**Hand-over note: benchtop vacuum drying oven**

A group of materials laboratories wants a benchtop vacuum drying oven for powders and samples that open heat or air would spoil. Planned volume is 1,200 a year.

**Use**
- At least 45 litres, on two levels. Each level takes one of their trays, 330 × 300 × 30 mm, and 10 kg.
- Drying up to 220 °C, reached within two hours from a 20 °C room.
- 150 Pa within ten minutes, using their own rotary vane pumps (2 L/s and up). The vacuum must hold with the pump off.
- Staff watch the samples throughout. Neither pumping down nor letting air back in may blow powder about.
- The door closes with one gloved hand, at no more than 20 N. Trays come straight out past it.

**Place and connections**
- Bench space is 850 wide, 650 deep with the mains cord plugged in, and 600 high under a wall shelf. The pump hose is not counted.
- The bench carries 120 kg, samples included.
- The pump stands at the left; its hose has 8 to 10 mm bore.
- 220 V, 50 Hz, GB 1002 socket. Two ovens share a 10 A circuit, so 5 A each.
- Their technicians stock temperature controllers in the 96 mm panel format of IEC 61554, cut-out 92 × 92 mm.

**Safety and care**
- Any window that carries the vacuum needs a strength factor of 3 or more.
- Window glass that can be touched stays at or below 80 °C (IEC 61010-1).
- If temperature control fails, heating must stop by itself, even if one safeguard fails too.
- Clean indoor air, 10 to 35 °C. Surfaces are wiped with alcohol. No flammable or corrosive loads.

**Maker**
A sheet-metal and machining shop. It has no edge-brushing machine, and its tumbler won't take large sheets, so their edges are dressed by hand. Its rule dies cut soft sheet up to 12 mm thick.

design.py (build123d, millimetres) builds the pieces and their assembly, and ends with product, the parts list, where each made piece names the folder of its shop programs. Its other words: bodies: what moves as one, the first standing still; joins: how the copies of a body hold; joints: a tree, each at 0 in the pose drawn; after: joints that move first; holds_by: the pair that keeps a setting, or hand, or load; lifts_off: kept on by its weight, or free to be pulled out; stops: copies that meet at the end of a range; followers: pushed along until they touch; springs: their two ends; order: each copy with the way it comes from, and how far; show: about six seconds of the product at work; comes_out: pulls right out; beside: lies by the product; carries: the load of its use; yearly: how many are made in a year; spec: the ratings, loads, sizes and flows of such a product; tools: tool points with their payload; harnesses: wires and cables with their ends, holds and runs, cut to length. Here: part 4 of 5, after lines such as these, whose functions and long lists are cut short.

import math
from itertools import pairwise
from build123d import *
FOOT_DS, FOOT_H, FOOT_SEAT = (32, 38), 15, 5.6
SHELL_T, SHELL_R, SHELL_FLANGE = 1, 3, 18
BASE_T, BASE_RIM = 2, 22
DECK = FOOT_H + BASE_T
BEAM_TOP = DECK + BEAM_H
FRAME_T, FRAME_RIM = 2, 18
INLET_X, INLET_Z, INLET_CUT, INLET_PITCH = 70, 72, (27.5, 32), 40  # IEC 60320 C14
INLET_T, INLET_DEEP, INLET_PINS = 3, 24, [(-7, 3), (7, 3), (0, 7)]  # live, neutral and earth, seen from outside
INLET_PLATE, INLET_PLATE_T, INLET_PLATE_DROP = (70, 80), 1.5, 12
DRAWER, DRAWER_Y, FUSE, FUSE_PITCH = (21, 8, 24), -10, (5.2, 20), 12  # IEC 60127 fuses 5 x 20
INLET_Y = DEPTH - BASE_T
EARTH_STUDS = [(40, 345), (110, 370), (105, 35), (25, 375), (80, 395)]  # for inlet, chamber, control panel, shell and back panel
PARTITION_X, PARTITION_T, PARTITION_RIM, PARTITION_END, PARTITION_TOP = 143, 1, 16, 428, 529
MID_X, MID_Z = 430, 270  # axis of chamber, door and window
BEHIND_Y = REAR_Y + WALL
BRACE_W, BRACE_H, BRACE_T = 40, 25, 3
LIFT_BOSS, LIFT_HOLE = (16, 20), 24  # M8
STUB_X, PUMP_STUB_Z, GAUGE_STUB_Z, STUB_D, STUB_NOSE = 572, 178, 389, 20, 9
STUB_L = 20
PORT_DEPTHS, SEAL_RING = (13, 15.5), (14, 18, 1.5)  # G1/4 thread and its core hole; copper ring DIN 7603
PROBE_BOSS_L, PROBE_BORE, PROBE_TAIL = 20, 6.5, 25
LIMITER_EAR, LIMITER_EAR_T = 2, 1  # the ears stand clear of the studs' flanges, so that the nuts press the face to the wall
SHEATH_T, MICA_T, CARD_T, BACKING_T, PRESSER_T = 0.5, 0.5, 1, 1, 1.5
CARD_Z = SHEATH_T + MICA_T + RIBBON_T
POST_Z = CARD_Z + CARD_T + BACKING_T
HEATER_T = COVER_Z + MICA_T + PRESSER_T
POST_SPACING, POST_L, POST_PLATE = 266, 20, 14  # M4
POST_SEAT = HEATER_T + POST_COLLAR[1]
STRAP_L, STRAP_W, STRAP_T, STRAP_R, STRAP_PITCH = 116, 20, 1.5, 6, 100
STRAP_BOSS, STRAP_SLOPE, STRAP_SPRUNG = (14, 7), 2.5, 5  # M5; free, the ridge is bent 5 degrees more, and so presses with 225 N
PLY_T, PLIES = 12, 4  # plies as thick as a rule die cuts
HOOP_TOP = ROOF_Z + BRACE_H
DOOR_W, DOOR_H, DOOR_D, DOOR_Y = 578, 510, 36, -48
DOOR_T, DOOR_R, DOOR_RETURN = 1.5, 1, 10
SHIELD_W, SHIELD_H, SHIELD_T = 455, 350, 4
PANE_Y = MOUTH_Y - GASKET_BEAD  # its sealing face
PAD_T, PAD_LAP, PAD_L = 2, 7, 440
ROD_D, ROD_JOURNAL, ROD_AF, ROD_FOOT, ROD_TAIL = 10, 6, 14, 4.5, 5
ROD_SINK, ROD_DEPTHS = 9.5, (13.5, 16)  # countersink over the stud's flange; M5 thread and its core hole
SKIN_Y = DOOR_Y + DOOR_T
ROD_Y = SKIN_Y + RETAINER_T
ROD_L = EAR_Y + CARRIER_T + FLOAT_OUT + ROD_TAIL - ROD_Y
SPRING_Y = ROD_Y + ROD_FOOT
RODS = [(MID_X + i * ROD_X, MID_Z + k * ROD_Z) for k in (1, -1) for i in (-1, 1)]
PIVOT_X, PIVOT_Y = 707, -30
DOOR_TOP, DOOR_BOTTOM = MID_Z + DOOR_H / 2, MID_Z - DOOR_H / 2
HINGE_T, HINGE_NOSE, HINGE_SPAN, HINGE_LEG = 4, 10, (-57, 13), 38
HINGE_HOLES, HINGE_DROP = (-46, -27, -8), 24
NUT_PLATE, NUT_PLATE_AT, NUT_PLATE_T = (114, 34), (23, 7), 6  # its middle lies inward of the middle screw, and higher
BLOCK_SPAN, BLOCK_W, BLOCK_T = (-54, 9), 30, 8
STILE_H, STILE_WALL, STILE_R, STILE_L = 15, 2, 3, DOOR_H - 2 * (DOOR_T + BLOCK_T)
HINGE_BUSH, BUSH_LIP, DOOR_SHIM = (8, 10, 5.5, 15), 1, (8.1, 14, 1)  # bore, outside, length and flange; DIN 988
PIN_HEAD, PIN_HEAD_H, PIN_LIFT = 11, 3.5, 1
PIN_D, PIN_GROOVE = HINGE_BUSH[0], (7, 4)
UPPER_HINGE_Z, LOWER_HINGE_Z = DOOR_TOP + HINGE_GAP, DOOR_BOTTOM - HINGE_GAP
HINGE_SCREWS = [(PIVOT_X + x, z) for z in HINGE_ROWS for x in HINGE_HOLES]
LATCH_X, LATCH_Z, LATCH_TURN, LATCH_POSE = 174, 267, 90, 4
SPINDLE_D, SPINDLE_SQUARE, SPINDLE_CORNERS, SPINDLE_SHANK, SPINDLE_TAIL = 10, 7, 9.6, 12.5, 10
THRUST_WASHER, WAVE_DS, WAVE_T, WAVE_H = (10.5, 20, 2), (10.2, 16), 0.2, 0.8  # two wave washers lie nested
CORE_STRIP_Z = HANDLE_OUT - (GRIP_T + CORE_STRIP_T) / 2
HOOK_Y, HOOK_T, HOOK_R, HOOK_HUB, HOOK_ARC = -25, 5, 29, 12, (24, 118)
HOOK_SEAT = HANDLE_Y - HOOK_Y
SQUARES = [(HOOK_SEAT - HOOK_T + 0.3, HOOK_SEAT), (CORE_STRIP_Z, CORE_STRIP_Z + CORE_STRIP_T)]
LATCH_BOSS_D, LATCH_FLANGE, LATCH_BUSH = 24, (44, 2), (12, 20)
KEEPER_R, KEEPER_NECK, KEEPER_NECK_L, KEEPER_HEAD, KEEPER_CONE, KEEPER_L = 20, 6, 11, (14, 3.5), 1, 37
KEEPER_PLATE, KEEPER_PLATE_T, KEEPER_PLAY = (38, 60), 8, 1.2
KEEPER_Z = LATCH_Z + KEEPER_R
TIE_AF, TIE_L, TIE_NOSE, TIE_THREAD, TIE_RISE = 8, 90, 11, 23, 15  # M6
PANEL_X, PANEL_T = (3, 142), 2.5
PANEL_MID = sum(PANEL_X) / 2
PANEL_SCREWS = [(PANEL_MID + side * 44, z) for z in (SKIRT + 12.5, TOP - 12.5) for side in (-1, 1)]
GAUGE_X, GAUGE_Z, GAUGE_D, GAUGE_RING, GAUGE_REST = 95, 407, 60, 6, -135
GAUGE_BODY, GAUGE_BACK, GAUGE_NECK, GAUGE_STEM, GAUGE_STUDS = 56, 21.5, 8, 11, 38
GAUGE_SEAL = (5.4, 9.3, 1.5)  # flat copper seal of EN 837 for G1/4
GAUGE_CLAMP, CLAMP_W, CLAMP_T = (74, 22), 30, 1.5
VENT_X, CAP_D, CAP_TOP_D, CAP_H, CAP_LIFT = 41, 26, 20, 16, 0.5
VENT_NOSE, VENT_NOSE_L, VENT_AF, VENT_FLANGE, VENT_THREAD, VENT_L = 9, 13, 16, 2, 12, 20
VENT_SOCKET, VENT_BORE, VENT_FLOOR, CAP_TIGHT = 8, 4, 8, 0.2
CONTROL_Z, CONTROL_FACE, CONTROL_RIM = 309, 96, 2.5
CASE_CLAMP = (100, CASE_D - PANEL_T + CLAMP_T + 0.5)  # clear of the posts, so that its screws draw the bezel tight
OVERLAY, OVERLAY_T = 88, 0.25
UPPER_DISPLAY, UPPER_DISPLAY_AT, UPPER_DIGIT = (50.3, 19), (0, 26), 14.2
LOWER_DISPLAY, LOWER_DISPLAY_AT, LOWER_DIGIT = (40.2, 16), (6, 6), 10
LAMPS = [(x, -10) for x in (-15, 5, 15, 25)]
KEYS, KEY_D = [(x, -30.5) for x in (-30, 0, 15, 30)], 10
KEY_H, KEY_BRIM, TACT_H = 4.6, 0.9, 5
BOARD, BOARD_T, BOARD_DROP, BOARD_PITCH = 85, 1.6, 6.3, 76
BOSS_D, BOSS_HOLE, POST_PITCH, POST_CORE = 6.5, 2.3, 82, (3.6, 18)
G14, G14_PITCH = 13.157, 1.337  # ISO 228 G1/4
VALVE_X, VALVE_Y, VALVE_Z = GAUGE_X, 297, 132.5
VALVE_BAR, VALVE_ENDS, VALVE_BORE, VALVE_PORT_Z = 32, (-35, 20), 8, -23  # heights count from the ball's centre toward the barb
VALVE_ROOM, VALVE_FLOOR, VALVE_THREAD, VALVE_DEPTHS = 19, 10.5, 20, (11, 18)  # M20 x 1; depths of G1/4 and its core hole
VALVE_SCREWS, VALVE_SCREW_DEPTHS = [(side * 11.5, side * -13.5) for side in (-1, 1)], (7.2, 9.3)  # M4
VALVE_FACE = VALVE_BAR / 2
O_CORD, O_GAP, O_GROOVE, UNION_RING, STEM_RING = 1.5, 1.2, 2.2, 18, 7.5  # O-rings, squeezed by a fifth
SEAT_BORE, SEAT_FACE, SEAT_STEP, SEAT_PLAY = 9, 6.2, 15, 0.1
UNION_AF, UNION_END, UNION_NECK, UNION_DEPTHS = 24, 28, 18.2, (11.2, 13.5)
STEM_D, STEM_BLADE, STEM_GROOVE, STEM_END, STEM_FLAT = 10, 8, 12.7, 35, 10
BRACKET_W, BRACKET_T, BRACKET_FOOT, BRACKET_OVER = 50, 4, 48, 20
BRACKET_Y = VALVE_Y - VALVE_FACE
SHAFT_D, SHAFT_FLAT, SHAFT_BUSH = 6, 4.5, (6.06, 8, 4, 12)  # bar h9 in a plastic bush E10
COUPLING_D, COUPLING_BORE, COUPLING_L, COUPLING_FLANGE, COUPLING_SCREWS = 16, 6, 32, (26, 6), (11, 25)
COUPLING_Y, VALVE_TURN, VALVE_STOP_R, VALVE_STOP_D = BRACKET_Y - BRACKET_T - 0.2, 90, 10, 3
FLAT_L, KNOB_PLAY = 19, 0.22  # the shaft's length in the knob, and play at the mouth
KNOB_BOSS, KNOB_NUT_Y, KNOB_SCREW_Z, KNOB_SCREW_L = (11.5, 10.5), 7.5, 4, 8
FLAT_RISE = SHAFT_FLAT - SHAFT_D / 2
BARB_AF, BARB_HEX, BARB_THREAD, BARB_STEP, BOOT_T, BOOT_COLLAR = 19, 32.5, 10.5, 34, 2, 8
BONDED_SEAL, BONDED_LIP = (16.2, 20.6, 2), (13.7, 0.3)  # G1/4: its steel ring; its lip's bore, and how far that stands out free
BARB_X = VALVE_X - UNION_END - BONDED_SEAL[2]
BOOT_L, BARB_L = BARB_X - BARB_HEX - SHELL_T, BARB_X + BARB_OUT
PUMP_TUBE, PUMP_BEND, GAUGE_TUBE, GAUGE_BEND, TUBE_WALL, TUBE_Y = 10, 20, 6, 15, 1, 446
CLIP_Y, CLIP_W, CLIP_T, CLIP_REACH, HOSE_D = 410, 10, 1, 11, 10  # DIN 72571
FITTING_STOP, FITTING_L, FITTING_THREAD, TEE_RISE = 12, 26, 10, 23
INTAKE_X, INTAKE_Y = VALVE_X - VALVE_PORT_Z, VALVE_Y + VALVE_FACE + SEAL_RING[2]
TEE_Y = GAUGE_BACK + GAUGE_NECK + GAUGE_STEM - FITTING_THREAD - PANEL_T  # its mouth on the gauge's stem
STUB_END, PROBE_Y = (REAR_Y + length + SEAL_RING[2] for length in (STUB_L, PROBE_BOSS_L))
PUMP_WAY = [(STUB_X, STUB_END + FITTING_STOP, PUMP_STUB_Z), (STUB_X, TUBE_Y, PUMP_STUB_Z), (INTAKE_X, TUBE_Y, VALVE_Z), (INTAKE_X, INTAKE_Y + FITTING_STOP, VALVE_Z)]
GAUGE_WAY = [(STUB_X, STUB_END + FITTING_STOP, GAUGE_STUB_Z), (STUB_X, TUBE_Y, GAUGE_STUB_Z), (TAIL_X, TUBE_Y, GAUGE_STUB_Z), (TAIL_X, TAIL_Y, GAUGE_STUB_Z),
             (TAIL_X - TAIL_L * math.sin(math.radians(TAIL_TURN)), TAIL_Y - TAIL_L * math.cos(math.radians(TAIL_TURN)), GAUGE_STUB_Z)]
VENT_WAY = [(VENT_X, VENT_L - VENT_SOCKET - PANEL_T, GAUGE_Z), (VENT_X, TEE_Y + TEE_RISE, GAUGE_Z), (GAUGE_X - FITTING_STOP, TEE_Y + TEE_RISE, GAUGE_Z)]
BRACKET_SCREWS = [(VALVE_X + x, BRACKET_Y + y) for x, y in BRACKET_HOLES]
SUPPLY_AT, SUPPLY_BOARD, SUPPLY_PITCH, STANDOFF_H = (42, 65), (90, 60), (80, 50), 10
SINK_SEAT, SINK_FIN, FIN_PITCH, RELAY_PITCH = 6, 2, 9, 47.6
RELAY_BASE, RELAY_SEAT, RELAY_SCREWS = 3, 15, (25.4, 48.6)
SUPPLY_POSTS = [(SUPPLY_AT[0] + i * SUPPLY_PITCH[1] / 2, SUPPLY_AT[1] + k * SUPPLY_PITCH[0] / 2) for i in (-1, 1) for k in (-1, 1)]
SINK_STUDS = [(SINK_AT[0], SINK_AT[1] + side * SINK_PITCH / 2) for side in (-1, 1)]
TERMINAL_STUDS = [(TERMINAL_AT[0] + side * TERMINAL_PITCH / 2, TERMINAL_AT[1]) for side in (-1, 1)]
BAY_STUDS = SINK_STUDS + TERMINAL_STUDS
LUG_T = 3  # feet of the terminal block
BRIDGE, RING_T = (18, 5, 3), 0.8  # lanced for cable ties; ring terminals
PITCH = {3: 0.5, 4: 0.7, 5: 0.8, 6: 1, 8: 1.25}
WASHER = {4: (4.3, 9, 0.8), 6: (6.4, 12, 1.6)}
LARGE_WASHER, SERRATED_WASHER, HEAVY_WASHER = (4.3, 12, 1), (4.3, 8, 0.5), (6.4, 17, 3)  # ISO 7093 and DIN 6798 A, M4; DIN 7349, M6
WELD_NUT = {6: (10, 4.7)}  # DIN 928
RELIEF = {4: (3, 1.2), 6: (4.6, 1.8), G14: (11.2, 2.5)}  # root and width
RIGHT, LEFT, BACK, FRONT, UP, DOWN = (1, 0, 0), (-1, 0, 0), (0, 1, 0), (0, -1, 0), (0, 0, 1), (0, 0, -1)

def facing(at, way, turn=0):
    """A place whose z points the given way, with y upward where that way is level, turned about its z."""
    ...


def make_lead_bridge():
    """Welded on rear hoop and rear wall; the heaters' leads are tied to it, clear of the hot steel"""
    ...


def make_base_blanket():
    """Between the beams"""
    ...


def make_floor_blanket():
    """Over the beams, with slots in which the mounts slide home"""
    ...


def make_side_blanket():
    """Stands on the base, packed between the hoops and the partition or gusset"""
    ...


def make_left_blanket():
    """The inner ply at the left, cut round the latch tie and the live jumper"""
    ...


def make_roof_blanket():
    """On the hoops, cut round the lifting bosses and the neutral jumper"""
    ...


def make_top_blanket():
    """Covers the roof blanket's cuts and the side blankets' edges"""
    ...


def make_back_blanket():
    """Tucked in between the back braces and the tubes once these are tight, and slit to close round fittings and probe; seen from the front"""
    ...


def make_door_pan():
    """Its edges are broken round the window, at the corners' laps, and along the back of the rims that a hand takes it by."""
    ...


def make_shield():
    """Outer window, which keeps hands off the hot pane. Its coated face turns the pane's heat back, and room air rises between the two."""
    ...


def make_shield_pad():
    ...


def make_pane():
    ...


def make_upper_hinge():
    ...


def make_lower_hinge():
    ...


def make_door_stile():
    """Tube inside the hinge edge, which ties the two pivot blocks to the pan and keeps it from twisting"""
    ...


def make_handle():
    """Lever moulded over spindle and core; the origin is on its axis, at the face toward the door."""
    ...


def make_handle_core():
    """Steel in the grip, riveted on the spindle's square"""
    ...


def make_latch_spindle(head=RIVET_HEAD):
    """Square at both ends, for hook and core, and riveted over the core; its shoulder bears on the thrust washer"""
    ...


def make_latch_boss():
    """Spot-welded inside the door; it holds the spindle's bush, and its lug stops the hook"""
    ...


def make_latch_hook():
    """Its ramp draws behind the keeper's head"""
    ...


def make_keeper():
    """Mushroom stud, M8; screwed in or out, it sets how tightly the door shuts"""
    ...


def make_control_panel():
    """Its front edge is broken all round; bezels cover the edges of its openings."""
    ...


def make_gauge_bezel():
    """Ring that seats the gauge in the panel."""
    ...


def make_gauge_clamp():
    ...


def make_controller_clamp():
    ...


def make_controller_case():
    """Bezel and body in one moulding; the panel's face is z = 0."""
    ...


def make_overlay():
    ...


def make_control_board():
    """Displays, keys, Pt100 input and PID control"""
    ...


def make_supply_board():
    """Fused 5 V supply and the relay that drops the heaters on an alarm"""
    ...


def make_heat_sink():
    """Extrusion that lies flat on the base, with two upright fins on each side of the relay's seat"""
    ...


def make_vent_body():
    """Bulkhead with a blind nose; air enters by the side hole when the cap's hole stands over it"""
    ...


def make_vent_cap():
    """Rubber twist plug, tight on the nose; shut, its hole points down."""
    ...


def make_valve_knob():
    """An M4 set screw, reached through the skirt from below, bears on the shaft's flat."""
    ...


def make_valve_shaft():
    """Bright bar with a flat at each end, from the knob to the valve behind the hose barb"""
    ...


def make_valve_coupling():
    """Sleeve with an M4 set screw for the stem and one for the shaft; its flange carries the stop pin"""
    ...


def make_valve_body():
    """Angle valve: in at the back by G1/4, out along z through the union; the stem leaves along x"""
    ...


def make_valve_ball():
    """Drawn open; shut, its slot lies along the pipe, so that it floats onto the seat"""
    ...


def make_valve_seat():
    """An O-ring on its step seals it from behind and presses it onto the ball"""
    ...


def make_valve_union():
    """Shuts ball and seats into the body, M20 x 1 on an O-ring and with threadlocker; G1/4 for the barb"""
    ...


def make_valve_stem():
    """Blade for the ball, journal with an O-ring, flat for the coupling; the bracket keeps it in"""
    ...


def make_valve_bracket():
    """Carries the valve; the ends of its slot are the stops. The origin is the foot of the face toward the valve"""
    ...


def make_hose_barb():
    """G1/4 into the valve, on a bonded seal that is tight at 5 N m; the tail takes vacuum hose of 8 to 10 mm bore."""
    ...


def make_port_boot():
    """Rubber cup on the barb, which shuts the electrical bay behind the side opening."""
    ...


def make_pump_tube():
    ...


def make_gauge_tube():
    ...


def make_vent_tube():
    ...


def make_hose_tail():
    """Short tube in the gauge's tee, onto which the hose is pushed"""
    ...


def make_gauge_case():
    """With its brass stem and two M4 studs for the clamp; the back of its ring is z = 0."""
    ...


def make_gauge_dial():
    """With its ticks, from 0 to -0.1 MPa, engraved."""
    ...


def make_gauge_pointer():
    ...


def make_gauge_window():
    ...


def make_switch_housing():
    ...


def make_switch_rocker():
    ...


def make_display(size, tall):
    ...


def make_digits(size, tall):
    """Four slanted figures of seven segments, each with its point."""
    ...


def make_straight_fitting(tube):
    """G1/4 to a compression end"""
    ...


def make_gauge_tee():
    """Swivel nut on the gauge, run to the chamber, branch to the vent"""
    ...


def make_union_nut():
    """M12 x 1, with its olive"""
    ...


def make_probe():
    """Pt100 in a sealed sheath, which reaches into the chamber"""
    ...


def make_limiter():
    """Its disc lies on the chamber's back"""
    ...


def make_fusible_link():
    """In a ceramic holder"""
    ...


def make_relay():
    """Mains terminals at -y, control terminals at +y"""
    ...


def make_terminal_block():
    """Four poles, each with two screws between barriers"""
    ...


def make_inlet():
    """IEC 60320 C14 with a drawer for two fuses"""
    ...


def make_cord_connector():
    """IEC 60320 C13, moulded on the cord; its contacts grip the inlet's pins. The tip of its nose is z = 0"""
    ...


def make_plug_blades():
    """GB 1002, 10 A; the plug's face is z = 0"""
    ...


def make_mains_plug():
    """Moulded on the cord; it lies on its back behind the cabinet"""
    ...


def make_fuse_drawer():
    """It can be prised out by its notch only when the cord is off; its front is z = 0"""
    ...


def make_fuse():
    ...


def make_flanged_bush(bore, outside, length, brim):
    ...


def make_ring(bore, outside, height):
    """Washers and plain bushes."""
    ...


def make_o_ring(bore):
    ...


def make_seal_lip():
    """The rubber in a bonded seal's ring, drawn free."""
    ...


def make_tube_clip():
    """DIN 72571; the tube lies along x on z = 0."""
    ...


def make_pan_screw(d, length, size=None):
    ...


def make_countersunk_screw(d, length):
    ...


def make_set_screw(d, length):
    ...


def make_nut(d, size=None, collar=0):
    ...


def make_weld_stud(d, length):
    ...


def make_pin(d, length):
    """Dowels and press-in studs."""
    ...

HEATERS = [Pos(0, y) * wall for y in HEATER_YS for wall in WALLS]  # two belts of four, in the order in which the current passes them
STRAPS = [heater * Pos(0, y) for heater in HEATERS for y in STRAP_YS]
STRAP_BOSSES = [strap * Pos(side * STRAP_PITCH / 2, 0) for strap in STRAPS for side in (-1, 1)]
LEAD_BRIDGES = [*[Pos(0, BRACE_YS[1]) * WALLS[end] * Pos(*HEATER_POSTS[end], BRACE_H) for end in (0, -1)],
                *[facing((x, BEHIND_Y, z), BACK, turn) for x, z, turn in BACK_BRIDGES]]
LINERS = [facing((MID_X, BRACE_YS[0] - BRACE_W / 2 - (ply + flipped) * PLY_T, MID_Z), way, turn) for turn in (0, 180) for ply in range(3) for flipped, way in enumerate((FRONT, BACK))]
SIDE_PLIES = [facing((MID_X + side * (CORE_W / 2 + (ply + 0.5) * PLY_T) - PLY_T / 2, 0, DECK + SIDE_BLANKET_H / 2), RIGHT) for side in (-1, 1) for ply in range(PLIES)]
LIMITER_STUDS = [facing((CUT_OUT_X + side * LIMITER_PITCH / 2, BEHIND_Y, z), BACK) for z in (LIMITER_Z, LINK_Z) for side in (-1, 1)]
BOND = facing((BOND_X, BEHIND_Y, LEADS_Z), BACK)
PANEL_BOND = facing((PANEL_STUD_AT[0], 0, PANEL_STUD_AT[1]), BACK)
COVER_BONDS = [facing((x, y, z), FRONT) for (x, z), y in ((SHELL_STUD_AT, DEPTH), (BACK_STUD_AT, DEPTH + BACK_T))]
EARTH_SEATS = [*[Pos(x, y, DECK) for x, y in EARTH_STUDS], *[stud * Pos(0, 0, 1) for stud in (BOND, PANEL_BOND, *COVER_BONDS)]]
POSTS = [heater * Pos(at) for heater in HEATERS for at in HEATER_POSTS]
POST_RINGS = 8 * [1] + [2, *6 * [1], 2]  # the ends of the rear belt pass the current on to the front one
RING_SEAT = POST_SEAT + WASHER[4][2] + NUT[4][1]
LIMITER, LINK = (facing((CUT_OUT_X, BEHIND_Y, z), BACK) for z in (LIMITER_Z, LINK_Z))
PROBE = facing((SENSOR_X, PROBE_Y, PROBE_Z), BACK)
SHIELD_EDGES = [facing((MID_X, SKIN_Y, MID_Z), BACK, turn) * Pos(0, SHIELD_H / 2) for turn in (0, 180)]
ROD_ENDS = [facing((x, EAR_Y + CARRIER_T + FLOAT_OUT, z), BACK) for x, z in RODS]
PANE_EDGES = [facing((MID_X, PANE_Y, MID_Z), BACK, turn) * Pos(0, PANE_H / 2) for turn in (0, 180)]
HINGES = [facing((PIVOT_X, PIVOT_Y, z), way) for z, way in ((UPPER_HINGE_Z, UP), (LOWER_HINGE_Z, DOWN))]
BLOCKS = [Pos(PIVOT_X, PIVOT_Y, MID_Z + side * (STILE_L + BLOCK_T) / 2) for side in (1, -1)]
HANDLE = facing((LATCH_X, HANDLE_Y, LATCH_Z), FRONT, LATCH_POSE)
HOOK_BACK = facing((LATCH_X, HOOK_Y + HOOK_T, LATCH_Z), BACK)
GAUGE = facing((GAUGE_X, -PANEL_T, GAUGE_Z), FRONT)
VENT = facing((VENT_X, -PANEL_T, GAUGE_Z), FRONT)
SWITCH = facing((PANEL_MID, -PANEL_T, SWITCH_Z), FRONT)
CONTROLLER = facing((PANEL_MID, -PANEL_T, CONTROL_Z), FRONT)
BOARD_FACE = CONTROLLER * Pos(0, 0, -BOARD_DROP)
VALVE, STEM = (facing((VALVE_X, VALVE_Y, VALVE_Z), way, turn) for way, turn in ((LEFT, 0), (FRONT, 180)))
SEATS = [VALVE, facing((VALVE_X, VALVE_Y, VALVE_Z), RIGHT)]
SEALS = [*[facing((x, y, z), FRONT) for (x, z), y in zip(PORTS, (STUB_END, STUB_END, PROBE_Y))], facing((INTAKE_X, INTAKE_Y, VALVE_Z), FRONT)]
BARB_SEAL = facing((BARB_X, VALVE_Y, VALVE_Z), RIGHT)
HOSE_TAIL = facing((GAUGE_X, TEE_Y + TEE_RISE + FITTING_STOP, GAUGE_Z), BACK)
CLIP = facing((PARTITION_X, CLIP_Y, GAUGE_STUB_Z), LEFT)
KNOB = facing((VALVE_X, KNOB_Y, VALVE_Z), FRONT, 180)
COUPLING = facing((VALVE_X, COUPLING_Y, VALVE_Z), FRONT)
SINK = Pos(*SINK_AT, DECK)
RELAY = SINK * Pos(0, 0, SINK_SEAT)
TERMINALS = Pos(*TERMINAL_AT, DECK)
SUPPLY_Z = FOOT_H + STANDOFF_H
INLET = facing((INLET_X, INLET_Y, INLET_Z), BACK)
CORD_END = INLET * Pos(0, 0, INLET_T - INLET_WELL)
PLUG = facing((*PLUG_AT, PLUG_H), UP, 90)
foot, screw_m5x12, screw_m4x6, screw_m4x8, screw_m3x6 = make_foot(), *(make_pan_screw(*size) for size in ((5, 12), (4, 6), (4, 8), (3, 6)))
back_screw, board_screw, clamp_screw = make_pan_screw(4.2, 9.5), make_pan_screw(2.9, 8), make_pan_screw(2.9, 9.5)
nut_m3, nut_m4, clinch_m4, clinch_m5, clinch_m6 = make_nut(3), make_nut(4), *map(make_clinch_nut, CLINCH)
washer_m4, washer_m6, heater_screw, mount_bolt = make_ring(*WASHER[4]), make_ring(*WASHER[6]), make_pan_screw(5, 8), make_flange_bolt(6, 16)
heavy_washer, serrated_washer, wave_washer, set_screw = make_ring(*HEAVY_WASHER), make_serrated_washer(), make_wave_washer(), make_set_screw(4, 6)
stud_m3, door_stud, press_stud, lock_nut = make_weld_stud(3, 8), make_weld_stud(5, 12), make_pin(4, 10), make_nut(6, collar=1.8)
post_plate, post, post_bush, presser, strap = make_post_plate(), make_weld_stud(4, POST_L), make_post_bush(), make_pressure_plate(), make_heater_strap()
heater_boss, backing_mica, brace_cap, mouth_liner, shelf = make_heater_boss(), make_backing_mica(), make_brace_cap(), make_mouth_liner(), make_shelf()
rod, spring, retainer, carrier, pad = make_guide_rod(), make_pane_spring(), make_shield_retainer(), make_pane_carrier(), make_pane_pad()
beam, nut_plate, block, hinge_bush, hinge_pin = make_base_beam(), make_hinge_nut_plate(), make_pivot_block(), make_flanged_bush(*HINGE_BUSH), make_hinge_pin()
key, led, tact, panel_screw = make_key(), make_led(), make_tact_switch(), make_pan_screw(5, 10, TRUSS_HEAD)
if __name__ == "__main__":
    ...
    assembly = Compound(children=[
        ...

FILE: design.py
        *[place * Pos(0, 0, HEATER_T - PRESSER_T) * presser for place in HEATERS],  # Pressure plate
        *[place * Pos(0, 0, CARD_Z + CARD_T) * post_plate for place in POSTS],  # Post plate
        *[place * Pos(0, 0, POST_Z) * post for place in POSTS],  # Terminal post
        *[place * Pos(0, 0, HEATER_T) * post_bush for place in POSTS],  # Post bush
        *[place * Pos(0, 0, POST_SEAT) * washer_m4 for place in POSTS],  # Post washer
        *[place * Pos(0, 0, POST_SEAT + WASHER[4][2]) * nut_m4 for place in POSTS],  # Post nut
        *[place * Pos(0, 0, RING_SEAT + rings * RING_T) * nut_m4 for place, rings in zip(POSTS, POST_RINGS)],  # Terminal nut
        *[place * Pos(0, 0, HEATER_T) * strap for place in STRAPS],  # Heater strap
        *[place * heater_boss for place in STRAP_BOSSES],  # Heater boss
        *[place * Pos(0, 0, STRAP_BOSS[1] + STRAP_T) * heater_screw for place in STRAP_BOSSES],  # Heater screw
        *[place * make_lead_bridge() for place in LEAD_BRIDGES],  # Lead bridge
        PROBE * make_probe(),  # Temperature probe-1
        LIMITER * make_limiter(),  # Limit thermostat-1
        LINK * make_fusible_link(),  # Thermal fuse-1
        *[place * stud_m3 for place in LIMITER_STUDS],  # Limiter stud
        *[place * Pos(0, 0, LIMITER_EAR + LIMITER_EAR_T) * nut_m3 for place in LIMITER_STUDS],  # Limiter nut
        *[Pos(x, y, FOOT_H) * make_pin(4, 12) for x, y in EARTH_STUDS],  # Earth stud
        BOND * make_weld_stud(4, 10),  # Chamber earth stud-1
        PANEL_BOND * make_weld_stud(4, 10),  # Panel earth stud-1
        *[place * press_stud for place in COVER_BONDS],  # Cover earth stud
        *[place * serrated_washer for place in EARTH_SEATS],  # Earth washer
        *[place * Pos(0, 0, SERRATED_WASHER[2] + RING_T) * nut_m4 for place in EARTH_SEATS],  # Earth nut
        *[place * mouth_liner for place in LINERS],  # Mouth liner
        *[facing((MID_X, 0, DECK + ply * PLY_T), UP, 90) * make_base_blanket() for ply in (0, 1)],  # Base blanket
        *[facing((MID_X, 0, BEAM_TOP + ply * PLY_T), UP, 90) * make_floor_blanket() for ply in (0, 1)],  # Floor blanket
        SIDE_PLIES[0] * make_left_blanket(),  # Left blanket-1
        *[place * make_side_blanket() for place in SIDE_PLIES[1:]],  # Side blanket
        *[facing((MID_X, 0, HOOP_TOP + ply * PLY_T), UP, 90) * make_roof_blanket() for ply in (0, 1)],  # Roof blanket
        *[facing((MID_X, 0, HOOP_TOP + ply * PLY_T), UP, 90) * make_top_blanket() for ply in (2, 3)],  # Top blanket
        *[facing((MID_X, BEHIND_Y + BRACE_H + (ply + 1) * PLY_T, MID_Z), FRONT) * make_back_blanket() for ply in range(PLIES)],  # Back blanket

        facing((MID_X, DOOR_Y, MID_Z), FRONT) * make_door_pan(),  # Door pan-1
        facing((MID_X, SKIN_Y + PAD_T, MID_Z), BACK) * make_shield(),  # Shield-1
        *[place * Pos(0, 0, PAD_T + SHIELD_T) * make_shield_pad() for place in SHIELD_EDGES],  # Shield pad
        *[place * retainer for place in SHIELD_EDGES],  # Shield retainer
        *[facing((x, SKIN_Y, z), BACK) * door_stud for x, z in RODS],  # Door stud
        *[facing((x, ROD_Y, z), BACK) * rod for x, z in RODS],  # Guide rod
        *[facing((x, SPRING_Y, z), BACK) * spring for x, z in RODS],  # Pane spring
        facing((MID_X, PANE_Y, MID_Z), FRONT) * make_pane(),  # Pane-1
        *[place * pad for place in PANE_EDGES],  # Pane pad
        *[place * carrier for place in PANE_EDGES],  # Pane carrier
        *[place * make_ring(*LARGE_WASHER) for place in ROD_ENDS],  # Rod washer
        *[place * Pos(0, 0, LARGE_WASHER[2]) * nut_m4 for place in ROD_ENDS],  # Rod nut
        Pos(PIVOT_X, PIVOT_Y, UPPER_HINGE_Z) * make_upper_hinge(),  # Upper hinge-1
        Pos(PIVOT_X, PIVOT_Y, LOWER_HINGE_Z) * make_lower_hinge(),  # Lower hinge-1

        *[facing((x, -HINGE_T, z), FRONT) * screw_m5x12 for x, z in HINGE_SCREWS],  # Hinge screw
        *[place * Pos(0, 0, HINGE_T + PIN_LIFT) * hinge_pin for place in HINGES],  # Hinge pin
        *[place * Rotation(180, 0, 0) * hinge_bush for place in HINGES],  # Hinge bush
        facing((PIVOT_X, PIVOT_Y, DOOR_BOTTOM), DOWN) * make_ring(*DOOR_SHIM),  # Door shim-1
        *[place * block for place in BLOCKS],  # Pivot block
        *[place * facing((PIN_GROOVE[0] / 2 + 6, 0, 0), RIGHT) * set_screw for place in BLOCKS],  # Pin screw
        Pos(MID_X + DOOR_W / 2 - DOOR_T - STILE_H / 2, PIVOT_Y, MID_Z) * make_door_stile(),  # Door stile-1
        HANDLE * make_handle(),  # Handle-1
        HANDLE * Pos(0, 0, CORE_STRIP_Z) * make_handle_core(),  # Handle core-1
        HANDLE * make_latch_spindle(),  # Latch spindle-1
        facing((LATCH_X, DOOR_Y, LATCH_Z), FRONT) * make_ring(*THRUST_WASHER),  # Thrust washer-1
        facing((LATCH_X, SKIN_Y, LATCH_Z), BACK) * make_latch_boss(),  # Latch boss-1
        facing((LATCH_X, SKIN_Y, LATCH_Z), BACK) * make_ring(SPINDLE_D, *LATCH_BUSH),  # Latch bush-1
        *[facing((LATCH_X, y, LATCH_Z), FRONT) * wave_washer for y in (HOOK_Y - WAVE_T, HOOK_Y)],  # Wave washer
        facing((LATCH_X, HOOK_Y, LATCH_Z), FRONT, LATCH_POSE) * make_latch_hook(),  # Latch hook-1
        HOOK_BACK * washer_m6,  # Hook washer-1
        HOOK_BACK * Pos(0, 0, WASHER[6][2]) * lock_nut,  # Hook nut-1
        facing((LATCH_X, HOOK_Y, KEEPER_Z), FRONT) * make_keeper(),  # Keeper-1
        facing((LATCH_X, 0, KEEPER_Z), FRONT) * make_nut(8, (13, 4)),  # Keeper nut-1

        facing((0, 0, 0), FRONT) * make_control_panel(),  # Control panel-1
        *[facing((x, FRAME_T + (BASE_T if z < MID_Z else 0), z), BACK) * clinch_m5 for x, z in PANEL_SCREWS],  # Panel nut
        *[facing((x, -PANEL_T, z), FRONT) * panel_screw for x, z in PANEL_SCREWS],  # Panel screw
        GAUGE * make_gauge_bezel(),  # Gauge bezel-1
        GAUGE * make_gauge_case(),  # Gauge case-1
        GAUGE * make_gauge_dial(),  # Gauge dial-1
        GAUGE * make_gauge_pointer(),  # Gauge pointer-1
        GAUGE * make_gauge_window(),  # Gauge window-1
        facing((GAUGE_X, 0, GAUGE_Z), BACK) * make_gauge_clamp(),  # Gauge clamp-1
        *[facing((GAUGE_X, GAUGE_CLAMP[1], GAUGE_Z + side * GAUGE_STUDS / 2), BACK) * nut_m4 for side in (-1, 1)],  # Gauge nut
        SWITCH * make_switch_housing(),  # Switch housing-1
        SWITCH * make_switch_rocker(),  # Switch rocker-1
        CONTROLLER * make_controller_case(),  # Controller case-1
        CONTROLLER * Pos(0, 0, CONTROL_RIM - OVERLAY_T) * make_overlay(),  # Overlay-1
        BOARD_FACE * Pos(0, 0, -BOARD_T) * make_control_board(),  # Control board-1
        BOARD_FACE * Pos(UPPER_DISPLAY_AT) * make_display(UPPER_DISPLAY, UPPER_DIGIT),  # Upper display-1
        BOARD_FACE * Pos(UPPER_DISPLAY_AT) * make_digits(UPPER_DISPLAY, UPPER_DIGIT),  # Upper digits-1
        BOARD_FACE * Pos(LOWER_DISPLAY_AT) * make_display(LOWER_DISPLAY, LOWER_DIGIT),  # Lower display-1
        BOARD_FACE * Pos(LOWER_DISPLAY_AT) * make_digits(LOWER_DISPLAY, LOWER_DIGIT),  # Lower digits-1
        *[BOARD_FACE * Pos(at) * led for at in LAMPS],  # Status LED
        *[BOARD_FACE * Pos(at) * tact for at in KEYS],  # Tact switch
        BOARD_FACE * Pos(*KEYS[0], TACT_H) * key,  # Set key-1
        *[BOARD_FACE * Pos(*at, TACT_H) * key for at in KEYS[1:]],  # Arrow key
        *[facing((PANEL_MID, BOARD_DROP + BOARD_T - PANEL_T, CONTROL_Z), BACK) * at * board_screw for at in GridLocations(BOARD_PITCH, BOARD_PITCH, 2, 2)],  # Board screw
        facing((PANEL_MID, 0, CONTROL_Z), BACK) * make_controller_clamp(),  # Controller clamp-1
        *[facing((PANEL_MID, CASE_CLAMP[1], CONTROL_Z + side * POST_PITCH / 2), BACK) * clamp_screw for side in (-1, 1)],  # Clamp screw

        VALVE * make_valve_body(),  # Valve body-1
        VALVE * make_valve_ball(),  # Valve ball-1
        *[place * make_valve_seat() for place in SEATS],  # Valve seat
        *[place * Pos(0, 0, VALVE_FLOOR - O_GAP / 2) * make_o_ring(SEAT_STEP) for place in SEATS],  # Seat O-ring
        VALVE * make_valve_union(),  # Valve union-1
        VALVE * Pos(0, 0, VALVE_ENDS[1] - O_GROOVE / 2) * make_o_ring(UNION_RING),  # Union O-ring-1
        STEM * make_valve_stem(),  # Valve stem-1
        STEM * Pos(0, 0, STEM_GROOVE) * make_o_ring(STEM_RING),  # Stem O-ring-1
        *[VALVE * facing((VALVE_FACE + BRACKET_T, y, z), RIGHT) * make_pan_screw(4, 10) for y, z in VALVE_SCREWS],  # Valve screw
        Pos(VALVE_X, BRACKET_Y, DECK) * make_valve_bracket(),  # Valve bracket-1
        *[Pos(x, y, DECK + BRACKET_T) * screw_m4x8 for x, y in BRACKET_SCREWS],  # Bracket screw
        COUPLING * make_valve_coupling(),  # Valve coupling-1
        COUPLING * facing((0, -VALVE_STOP_R, COUPLING_FLANGE[1]), DOWN) * make_pin(VALVE_STOP_D, 8),  # Valve stop pin-1
        *[COUPLING * facing((0, -FLAT_RISE - 6, z), FRONT) * set_screw for z in COUPLING_SCREWS],  # Coupling screw
        KNOB * Pos(0, 0, FLAT_L) * make_valve_shaft(),  # Valve shaft-1
        facing((VALVE_X, -PANEL_T, VALVE_Z), FRONT) * make_flanged_bush(*SHAFT_BUSH),  # Shaft bush-1
        KNOB * make_valve_knob(),  # Valve knob-1
        KNOB * facing((0, FLAT_RISE + KNOB_SCREW_L, KNOB_SCREW_Z), BACK) * make_set_screw(4, KNOB_SCREW_L),  # Knob screw-1
        KNOB * facing((0, KNOB_NUT_Y, KNOB_SCREW_Z), FRONT, 90) * nut_m4,  # Knob nut-1
        facing((BARB_X, VALVE_Y, VALVE_Z), LEFT) * make_hose_barb(),  # Hose barb-1
        BARB_SEAL * make_ring(*BONDED_SEAL),  # Barb seal-1
        BARB_SEAL * make_seal_lip(),  # Barb seal lip-1
        *[place * make_ring(*SEAL_RING) for place in SEALS],  # Sealing ring
        facing((SHELL_T + BOOT_L, VALVE_Y, VALVE_Z), LEFT) * make_port_boot(),  # Port boot-1
        *[facing(at, BACK) * make_straight_fitting(PUMP_TUBE) for at in ((STUB_X, STUB_END, PUMP_STUB_Z), (INTAKE_X, INTAKE_Y, VALVE_Z))],  # Pump fitting
        facing((STUB_X, STUB_END, GAUGE_STUB_Z), BACK) * make_straight_fitting(GAUGE_TUBE),  # Gauge fitting-1
        facing((GAUGE_X, TEE_Y, GAUGE_Z), BACK) * make_gauge_tee(),  # Gauge tee-1
        facing((GAUGE_X, TEE_Y + FITTING_THREAD, GAUGE_Z), BACK) * make_ring(*GAUGE_SEAL),  # Gauge seal-1
        Pos(PUMP_WAY[0]) * make_pump_tube(),  # Pump tube-1
        Pos(GAUGE_WAY[0]) * make_gauge_tube(),  # Gauge tube-1
        HOSE_TAIL * make_hose_tail(),  # Hose tail-1
        CLIP * make_tube_clip(),  # Tube clip-1
        CLIP * Pos(0, CLIP_REACH, -PARTITION_T) * press_stud,  # Clip stud-1
        CLIP * Pos(0, CLIP_REACH, CLIP_T) * nut_m4,  # Clip nut-1
        Pos(VENT_WAY[0]) * make_vent_tube(),  # Vent tube-1
        VENT * make_vent_body(),  # Vent body-1
        VENT * make_vent_cap(),  # Vent cap-1
        facing((VENT_X, 0, GAUGE_Z), BACK) * make_nut(VENT_THREAD, (17, 4)),  # Vent nut-1
        facing(VENT_WAY[0], BACK) * make_union_nut(),  # Union nut-1

        facing((*SUPPLY_AT, SUPPLY_Z), UP, 90) * make_supply_board(),  # Supply board-1
        *[Pos(x, y, FOOT_H) * make_ring(3, 4.2, STANDOFF_H) for x, y in SUPPLY_POSTS],  # Standoff
        *[Pos(x, y, SUPPLY_Z + BOARD_T) * screw_m3x6 for x, y in SUPPLY_POSTS],  # Standoff screw
        SINK * make_heat_sink(),  # Heat sink-1
        RELAY * make_relay(),  # Solid state relay-1
        *[RELAY * Pos(0, side * RELAY_PITCH / 2, RELAY_BASE) * screw_m4x8 for side in (-1, 1)],  # Relay screw
        TERMINALS * make_terminal_block(),  # Terminal block-1
        *[Pos(x, y, FOOT_H) * make_pin(4, 12) for x, y in BAY_STUDS],  # Bay stud
        *[Pos(x, y, DECK + foot) * Rotation(0, 0, 30) * nut_m4 for studs, foot in ((SINK_STUDS, SINK_SEAT), (TERMINAL_STUDS, LUG_T)) for x, y in studs],  # Bay nut
        INLET * make_inlet(),  # Mains inlet-1
        INLET * Pos(0, DRAWER_Y, INLET_T) * make_fuse_drawer(),  # Fuse drawer-1
        *[INLET * Pos(side * FUSE_PITCH / 2, DRAWER_Y, INLET_T - DRAWER[2]) * make_fuse() for side in (-1, 1)],  # Mains fuse
        *[INLET * Pos(side * INLET_PITCH / 2, 0, INLET_T) * make_countersunk_screw(3, 10) for side in (-1, 1)],  # Inlet screw
        *[facing((INLET_X - side * INLET_PITCH / 2, INLET_Y - INLET_PLATE_T, INLET_Z), FRONT) * nut_m3 for side in (-1, 1)],  # Inlet nut
        CORD_END * make_cord_connector(),  # Cord connector-1
        PLUG * make_mains_plug(),  # Mains plug-1
        PLUG * make_plug_blades(),  # Plug blades-1
    ])


# ---------------------------------------------------------------- product
def each(name, count, first=1):
    return [f"{name}-{k}" for k in range(first, first + count)]


def joined(copies, to, how):
    """Joins each copy to one other, or to its partner in a second list."""
    return [[a, b, how] for a, b in zip(copies, [to] * len(copies) if isinstance(to, str) else to)]


def put(copies, way=None, travel=40):
    step = {"put": [copies] if isinstance(copies, str) else copies}
    return step | {"from": list(way), "travel": travel} if way else step


def guide(copies, *moves):
    """A step whose way in has several straight moves, listed from the place outward."""
    return put(copies) | {"path": [list(move) for move in moves]}


def singly(copies, way, travel=40):
    return [put(copy, way, travel) for copy in copies]


def pair(name, first, second, onto, way, travel=40):
    """Steps that fit the second copy onto the first, and then both into their place."""
    return [{"group": name, "steps": [put(first), put(second, onto)]}, put(f"@{name}", way, travel)]


def both_sides(*kinds):
    """Steps that put so many copies of each piece from the left, and as many again from the right."""
    return [put(each(name, count, 1 + side * count), way) for name, count in kinds for side, way in enumerate((LEFT, RIGHT))]


def thread(male, d, start, end, pitch=None):
    """Start and end are points, or heights on the piece's z axis."""
    start, end = (list(p) if isinstance(p, tuple) else [0, 0, p] for p in (start, end))
    return {"male": male, "d": d, "pitch": pitch or PITCH[d], "from": start, "to": end}


def tapped(d, places, low, high):
    return [thread(False, d, (x, y, low), (x, y, high)) for x, y in places]


def unit(name, material, finish, grams, **more):
    return {"bought": name, "material": material, "finish": finish, "grams": grams, **more}


def weld_stud(d, length, material):
    grade, finish, density = {STAINLESS: ("stainless A2", BRIGHT, 7.9), MILD: ("steel 4.8, copper plated", "copper plated steel", 7.9), ALLOY: ("AlMg3", "aluminium", 2.7)}[material]
    return unit(f"weld stud M{d} x {length}, ISO 13918 PT, {grade}", material, finish, round(0.0007 * density * d * d * length, 1), threads=[thread(True, d, 1, length)])


STAINLESS, SHEET, MILD, FREE_CUTTING = "stainless steel 304", "steel DC01", "mild steel S235", "free-cutting steel 11SMnPb30"
STRUCTURAL, BRASS, ALLOY = "structural steel S355", "brass C360", "aluminium 5052-H32"
WHITE, BLUE, BRIGHT, ZINC = "#dcdcd8 paint", "#4a7fc0 paint", "stainless steel", "zinc steel"
MADE = {
    "Base": (SHEET, WHITE, {}),
    "Base beam": (SHEET, WHITE, {}),
    "Bench fork": (SHEET, WHITE, {}),
    "Gusset": (SHEET, WHITE, {}),
    "Corner gusset": (SHEET, WHITE, {}),
    "Front frame": (SHEET, WHITE, {}),
    "Shell": (SHEET, WHITE, {}),
    "Back panel": (SHEET, WHITE, {}),
    "Partition": ("galvanised steel DX51D", ZINC, {}),
    "Inlet plate": (SHEET, WHITE, {}),
    "Hinge nut plate": (MILD, WHITE, {"threads": tapped(5, [(x - HINGE_HOLES[1], 0) for x in HINGE_HOLES], 0, NUT_PLATE_T)}),
    "Keeper plate": (MILD, WHITE, {"threads": [thread(False, 8, 0, KEEPER_PLATE_T)]}),
    "Chamber wrapper": (STAINLESS, BRIGHT, {}),
    "Chamber back": (STAINLESS, BRIGHT, {}),
    "Chamber lip": (STAINLESS, BRIGHT, {}),
    "Long brace": (STAINLESS, BRIGHT, {}),
    "Short brace": (STAINLESS, BRIGHT, {}),
    "Brace cap": (STAINLESS, BRIGHT, {}),
    "Lifting boss": (STAINLESS, BRIGHT, {"threads": [thread(False, 8, 0, LIFT_BOSS[1])]}),
    "Latch tie": (STAINLESS, BRIGHT, {"threads": [thread(True, 6, RELIEF[6][1], TIE_THREAD)]}),
    "Chamber mount": (STAINLESS, BRIGHT, {}),
    "Mount spacer": (FREE_CUTTING, ZINC, {}),
    "Pipe stub": (STAINLESS, BRIGHT, {"threads": [thread(False, G14, STUB_L, STUB_L - PORT_DEPTHS[0], G14_PITCH)]}),
    "Probe boss": (STAINLESS, BRIGHT, {"threads": [thread(False, G14, PROBE_BOSS_L, PROBE_BOSS_L - PORT_DEPTHS[0], G14_PITCH)]}),
    "Shelf rail": (STAINLESS, BRIGHT, {}),
    "Shelf": (STAINLESS, BRIGHT, {}),
    "Door gasket": ("silicone", "#aab8c2 rubber", {}),  # high-temperature compound, post-cured
    "Heater boss": (STAINLESS, BRIGHT, {"threads": [thread(False, 5, 0, STRAP_BOSS[1])]}),
    "Heater strap": ("stainless spring steel 301", BRIGHT, {}),
    **dict.fromkeys(("Heater sheath", "Pressure plate", "Post plate", "Lead bridge"), (STAINLESS, BRIGHT, {})),
    **dict.fromkeys(("Face mica", "Heater card", "Backing mica", "Cover mica"), ("mica sheet", "#b9b2a0 card", {})),  # phlogopite
    "Post bush": ("ceramic steatite", "white ceramic", {}),
    **dict.fromkeys(("Mouth liner", "Base blanket", "Floor blanket", "Left blanket", "Side blanket", "Roof blanket", "Top blanket", "Back blanket"), ("felt", "#efece2 felt", {})),
    "Door pan": (SHEET, BLUE, {}),
    "Shield pad": ("silicone", "#aab8c2 rubber", {}),
    "Shield retainer": ("galvanised steel DX51D", ZINC, {}),
    "Guide rod": (FREE_CUTTING, ZINC, {"threads": [thread(False, 5, (ROD_SINK - 5) / 2, ROD_DEPTHS[0]), thread(True, 4, ROD_L - ROD_TAIL + RELIEF[4][1], ROD_L)]}),
    "Pane spring": (STAINLESS, BRIGHT, {}),
    "Pane pad": ("silicone", "#aab8c2 rubber", {}),
    "Pane carrier": (STAINLESS, BRIGHT, {}),
    "Upper hinge": (MILD, "chrome", {}),
    "Lower hinge": (MILD, "chrome", {}),
    "Hinge pin": (FREE_CUTTING, "chrome", {}),
    "Pivot block": (MILD, BLUE, {"threads": [thread(False, 4, (PIN_D / 2, 0, 0), (BLOCK_SPAN[1], 0, 0))]}),
    "Door stile": (MILD, BLUE, {}),
    "Handle": ("PA6-GF30", "black plastic", {}),
    "Handle core": (STRUCTURAL, ZINC, {}),
    "Latch spindle": ("cold-heading steel C10C", ZINC, {"set": True, "threads": [thread(True, 6, SQUARES[0][0] - RELIEF[6][1], HOOK_SEAT - HOOK_T - SPINDLE_TAIL)]}),
    "Latch boss": (MILD, BLUE, {}),
    "Latch hook": (STRUCTURAL, ZINC, {}),
    "Keeper": (FREE_CUTTING, ZINC, {"threads": [thread(True, 8, -KEEPER_NECK_L - 1, -KEEPER_L)]}),
    "Control panel": (ALLOY, "#ebebed paint", {}),
    "Gauge bezel": ("ABS", "black plastic", {}),
    "Gauge clamp": ("galvanised steel DX51D", ZINC, {}),
    "Controller case": ("ABS V0", "#c9ccd3 plastic", {}),
    "Overlay": ("PC", "#6489c0 plastic", {}),
    "Control board": ("FR4", "green", {}),
    "Set key": ("silicone", "#f0b848 rubber", {"folder": "key"}),
    "Arrow key": ("silicone", "#dc5a8c rubber", {"folder": "key"}),
    "Controller clamp": ("galvanised steel DX51D", ZINC, {}),
    "Valve bracket": (MILD, ZINC, {}),
    "Valve body": (BRASS, "brass", {"threads": [
        thread(False, VALVE_THREAD, VALVE_ENDS[1] - O_GROOVE, VALVE_FLOOR, 1),
        thread(False, G14, (-VALVE_FACE, 0, VALVE_PORT_Z), (VALVE_DEPTHS[0] - VALVE_FACE, 0, VALVE_PORT_Z), G14_PITCH),
        *[thread(False, 4, (VALVE_FACE, *at), (VALVE_FACE - VALVE_SCREW_DEPTHS[0], *at)) for at in VALVE_SCREWS]]}),
    "Valve ball": (BRASS, "chrome", {}),
    "Valve seat": ("PTFE", "white plastic", {}),
    "Valve union": (BRASS, "brass", {"threads": [
        thread(True, VALVE_THREAD, VALVE_FLOOR + 1.5, VALVE_ENDS[1] - O_GROOVE, 1), thread(False, G14, UNION_END, UNION_END - UNION_DEPTHS[0], G14_PITCH)]}),
    "Valve stem": ("stainless steel 303", BRIGHT, {}),
    "Valve coupling": (FREE_CUTTING, ZINC, {"threads": [thread(False, 4, (0, -COUPLING_BORE / 2, z), (0, -COUPLING_D / 2, z)) for z in COUPLING_SCREWS]}),
    "Valve shaft": (FREE_CUTTING, ZINC, {}),
    "Valve knob": ("PA6-GF30", "#2c2c2c plastic", {}),
    "Hose barb": (BRASS, "brass", {"threads": [thread(True, G14, -RELIEF[G14][1], -BARB_THREAD, G14_PITCH)]}),
    "Port boot": ("rubber EPDM", "#141c30 rubber", {}),
    "Pump tube": (STAINLESS, BRIGHT, {}),
    "Gauge tube": (STAINLESS, BRIGHT, {}),
    "Vent tube": (STAINLESS, BRIGHT, {}),
    "Hose tail": (STAINLESS, BRIGHT, {}),
    "Vent body": (BRASS, "brass", {"threads": [thread(True, VENT_THREAD, -PANEL_T, -VENT_L, 1)]}),
    "Vent cap": ("rubber EPDM", "#3a3836 rubber", {}),
    "Supply board": ("FR4", "green", {}),
    "Heat sink": ("aluminium 6063-T6", "aluminium", {"threads": tapped(4, [(0, side * RELAY_PITCH / 2) for side in (-1, 1)], 0, SINK_SEAT)}),
}
STANDARD = {
    "CLINCH M4": ("Base nut",), "CLINCH M5": ("Panel nut",), "CLINCH M6": ("Foot nut",), "STANDOFF M3x10": ("Standoff",),
    "STUD M4x6": ("Shell stud",), "STUD M4x10": ("Partition stud", "Clip stud", "Cover earth stud"), "STUD M4x12": ("Earth stud", "Bay stud"),
    "ISO7045 M3x6": ("Standoff screw",), "ISO7045 M4x6": ("Partition screw",), "ISO7045 M4x8": ("Relay screw", "Bracket screw"),
    "ISO7045 M4x10": ("Valve screw",), "ISO7045 M5x12": ("Hinge screw",), "ISO7045 M6x12": ("Foot screw",),
    "ISO4026 M4x6": ("Coupling screw", "Pin screw"), "ISO4026 M4x8": ("Knob screw",), "ISO10642 M3x10": ("Inlet screw",),
    "TAPPING 4.2x9.5": ("Back screw",), "TAPPING 2.9x8": ("Board screw",), "TAPPING 2.9x9.5": ("Clamp screw",),
    "ISO4032 M3": ("Inlet nut",), "ISO4032 M4": ("Partition nut", "Rod nut", "Gauge nut", "Bay nut", "Clip nut", "Knob nut"),
    "ISO7040 M6": ("Hook nut",), "ISO4035 M8": ("Keeper nut",), "ISO7089 M6": ("Hook washer",), "ISO2338 3x8": ("Valve stop pin",),
}
STANDARD_A2 = {"ISO4032 M3": ("Limiter nut",), "ISO4032 M4": ("Post nut", "Terminal nut", "Earth nut"), "ISO7089 M4": ("Post washer",), "ISO7045 M5x8": ("Heater screw",)}
GAUGE_UNIT = "back-entry vacuum gauge 60, -0.1 to 0 MPa, G1/4, for a panel clamp"
SWITCH_UNIT = "lit rocker switch 21 x 24, cut-out 19.2 x 22, 2-pole, 6 A, 230 V"
INLET_UNIT = "IEC appliance inlet C14, 10 A, with drawer for two fuses, screwed, 6.3 mm tabs"
PLUG_UNIT = "mains plug GB 1002, three pins, 10 A 250 V, moulded on a cord of 1.2 m, 3 x 1 mm2"
SEAL_UNIT = "bonded seal G 1/4, 13.74 x 20.57 x 2.03, nitrile, 400 bar"
UPPER_UNIT, LOWER_UNIT = "LED display, four digits 14.2 mm, common cathode", "LED display, four digits 10 mm, common cathode"
BOUGHT = {
    "Panel screw": unit("truss head screw M5 x 10, cross recess, nickel plated", "steel", "nickel", 3, threads=[thread(True, 5, 0, -10)]),
    "Mount bolt": unit("hexagon flange bolt M6 x 16, DIN 6921, serrated, 8.8", "steel", ZINC, 8.3, threads=[thread(True, 6, 0, -16)]),
    "Mount nut": unit("square weld nut DIN 928 M6, stainless A2", STAINLESS, BRIGHT, 2.8, threads=[thread(False, 6, 0, WELD_NUT[6][1])]),
    **dict.fromkeys(("Tie washer", "Mount washer"), unit("heavy washer DIN 7349 M6, 17 x 3, zinc steel", "steel", ZINC, 4.6)),
    "Tie nut": unit("all-metal prevailing torque nut DIN 980 V M6, stainless A2", STAINLESS, BRIGHT, 2.6, threads=[thread(False, 6, 0, 6)]),
    "Rod washer": unit("large or penny washer ISO7093 M4, 12 x 1, zinc steel", "steel", ZINC, 0.8),
    "Earth washer": unit("serrated lock washer DIN 6798 A M4, stainless A2", STAINLESS, BRIGHT, 0.1),
    "Door shim": unit("shim washer DIN 988 8 x 14 x 1, stainless A2", STAINLESS, BRIGHT, 0.8),
    "Foot": unit("rubber foot 38 x 15 with steel washer, screw hole M6, 36 kg", "rubber", "black rubber", 17),
    **{name: {"bought": standard, "finish": BRIGHT} for standard, names in STANDARD_A2.items() for name in names},
    "Door stud": weld_stud(5, 12, MILD), "Limiter stud": weld_stud(3, 8, STAINLESS),
    "Chamber earth stud": weld_stud(4, 10, STAINLESS), "Panel earth stud": weld_stud(4, 10, ALLOY),
    "Terminal post": weld_stud(4, POST_L, STAINLESS),
    "Heater ribbon": unit("flat heating wire FeCrAl 3 x 0.1, 4.9 ohm/m, 5 m for 55 V 125 W", "kanthal FeCrAl", "bright steel", 10.8, flexible=True),
    "Temperature probe": unit("temperature probe Pt100, 6 x 100, G1/4, three-wire lead, 400 C", "stainless steel", BRIGHT, 51, threads=[thread(True, G14, 0, -12, G14_PITCH)]),
    "Limit thermostat": unit("ceramic bimetal disc thermostat, 290 C, opens when hot, 10 A", "steatite ceramic", "white ceramic", 8),
    "Thermal fuse": unit("thermal fuse 318 C, 250 V 10 A, in a ceramic holder", "steatite ceramic", "white ceramic", 10),
    "Pane": unit("toughened glass pane 455 x 400 x 12.7, ground edges", "glass", "clear", 5780),
    "Shield": unit("toughened oven door glass 455 x 350 x 4, heat-reflecting on one face, ground edges", "glass", "clear", 1590),
    "Hinge bush": unit("flanged composite bush 8 x 10 x 5.5, flange 15", "steel", "tin-plated steel", 1.9),
    "Latch bush": unit("wrapped composite bush 10 x 12 x 20", "steel", "bronze", 5),

    "Shaft bush": unit("flanged plain bush 6 x 8 x 4, flange 12, plastic", "acetal (POM)", "dark grey plastic", 0.2),
    "Thrust washer": unit("plastic washer M10, 10.5 x 20 x 2, nylon", "pa66", "black plastic", 0.5),
    "Wave washer": unit("wave spring washer 10 x 16 x 0.2, for 10 mm shaft, 30 N", "spring steel", "bright steel", 0.2, flexible=True),
    "Gauge case": unit(GAUGE_UNIT, "stainless steel", "chrome", 110,
                       threads=[thread(True, G14, -GAUGE_BACK - GAUGE_NECK, -GAUGE_BACK - GAUGE_NECK - GAUGE_STEM, G14_PITCH),
                                *[thread(True, 4, (0, side * GAUGE_STUDS / 2, -GAUGE_BACK), (0, side * GAUGE_STUDS / 2, -GAUGE_BACK - 8)) for side in (-1, 1)]]),
    "Gauge dial": unit(GAUGE_UNIT, "aluminium", "white paint", 2.8),
    "Gauge pointer": unit(GAUGE_UNIT, "aluminium", "black paint", 0.1), "Gauge window": unit(GAUGE_UNIT, "acrylic", "clear", 3.6),
    "Switch housing": unit(SWITCH_UNIT, "pa66", "#26302e plastic", 5.2), "Switch rocker": unit(SWITCH_UNIT, "pc", "#3fae8c plastic", 1.8),
    "Upper display": unit(UPPER_UNIT, "epoxy", "#3c3a40 plastic", 7), "Upper digits": unit(UPPER_UNIT, "epoxy", "#f2e0dc plastic, lit", 1.4),
    "Lower display": unit(LOWER_UNIT, "epoxy", "#3c3a40 plastic", 4.5), "Lower digits": unit(LOWER_UNIT, "epoxy", "#f2e0dc plastic, lit", 0.9),
    "Status LED": unit("LED 3 mm, tinted, 10 mA", "epoxy", "#34404c plastic", 0.1),
    "Tact switch": unit("through-hole tact switch, 6 square, 5 high, 12 V 50 mA", "pa66", "black plastic", 0.3),
    **{name: {"bought": f"ORING {bore}x{O_CORD}", "material": "rubber FKM"} for name, bore in (("Seat O-ring", SEAT_STEP), ("Union O-ring", UNION_RING), ("Stem O-ring", STEM_RING))},
    "Vent nut": unit("thin panel nut M12x1, hexagon 17, 4 thick, brass", "brass", "nickel", 4.8, threads=[thread(False, VENT_THREAD, 0, 4, 1)]),
    "Union nut": unit("compression nut M12x1 with olive, tube 6", "brass", "brass", 11, threads=[thread(False, VENT_THREAD, 0, VENT_SOCKET, 1)]),
    "Sealing ring": unit("flat sealing ring DIN 7603 14 x 18 x 1.5, copper", "copper", "copper", 1.3),
    "Barb seal": unit(SEAL_UNIT, "steel", ZINC, 2), "Barb seal lip": unit(SEAL_UNIT, "rubber", "black rubber", 0.15),
    "Tube clip": unit("pipe clip DIN 72571, 1 x 6, zinc steel", "steel", ZINC, 1.9),
    "Gauge seal": unit("flat sealing ring for gauges, EN 837, G1/4, 5.4 x 9.3 x 1.5, copper", "copper", "copper", 0.6),
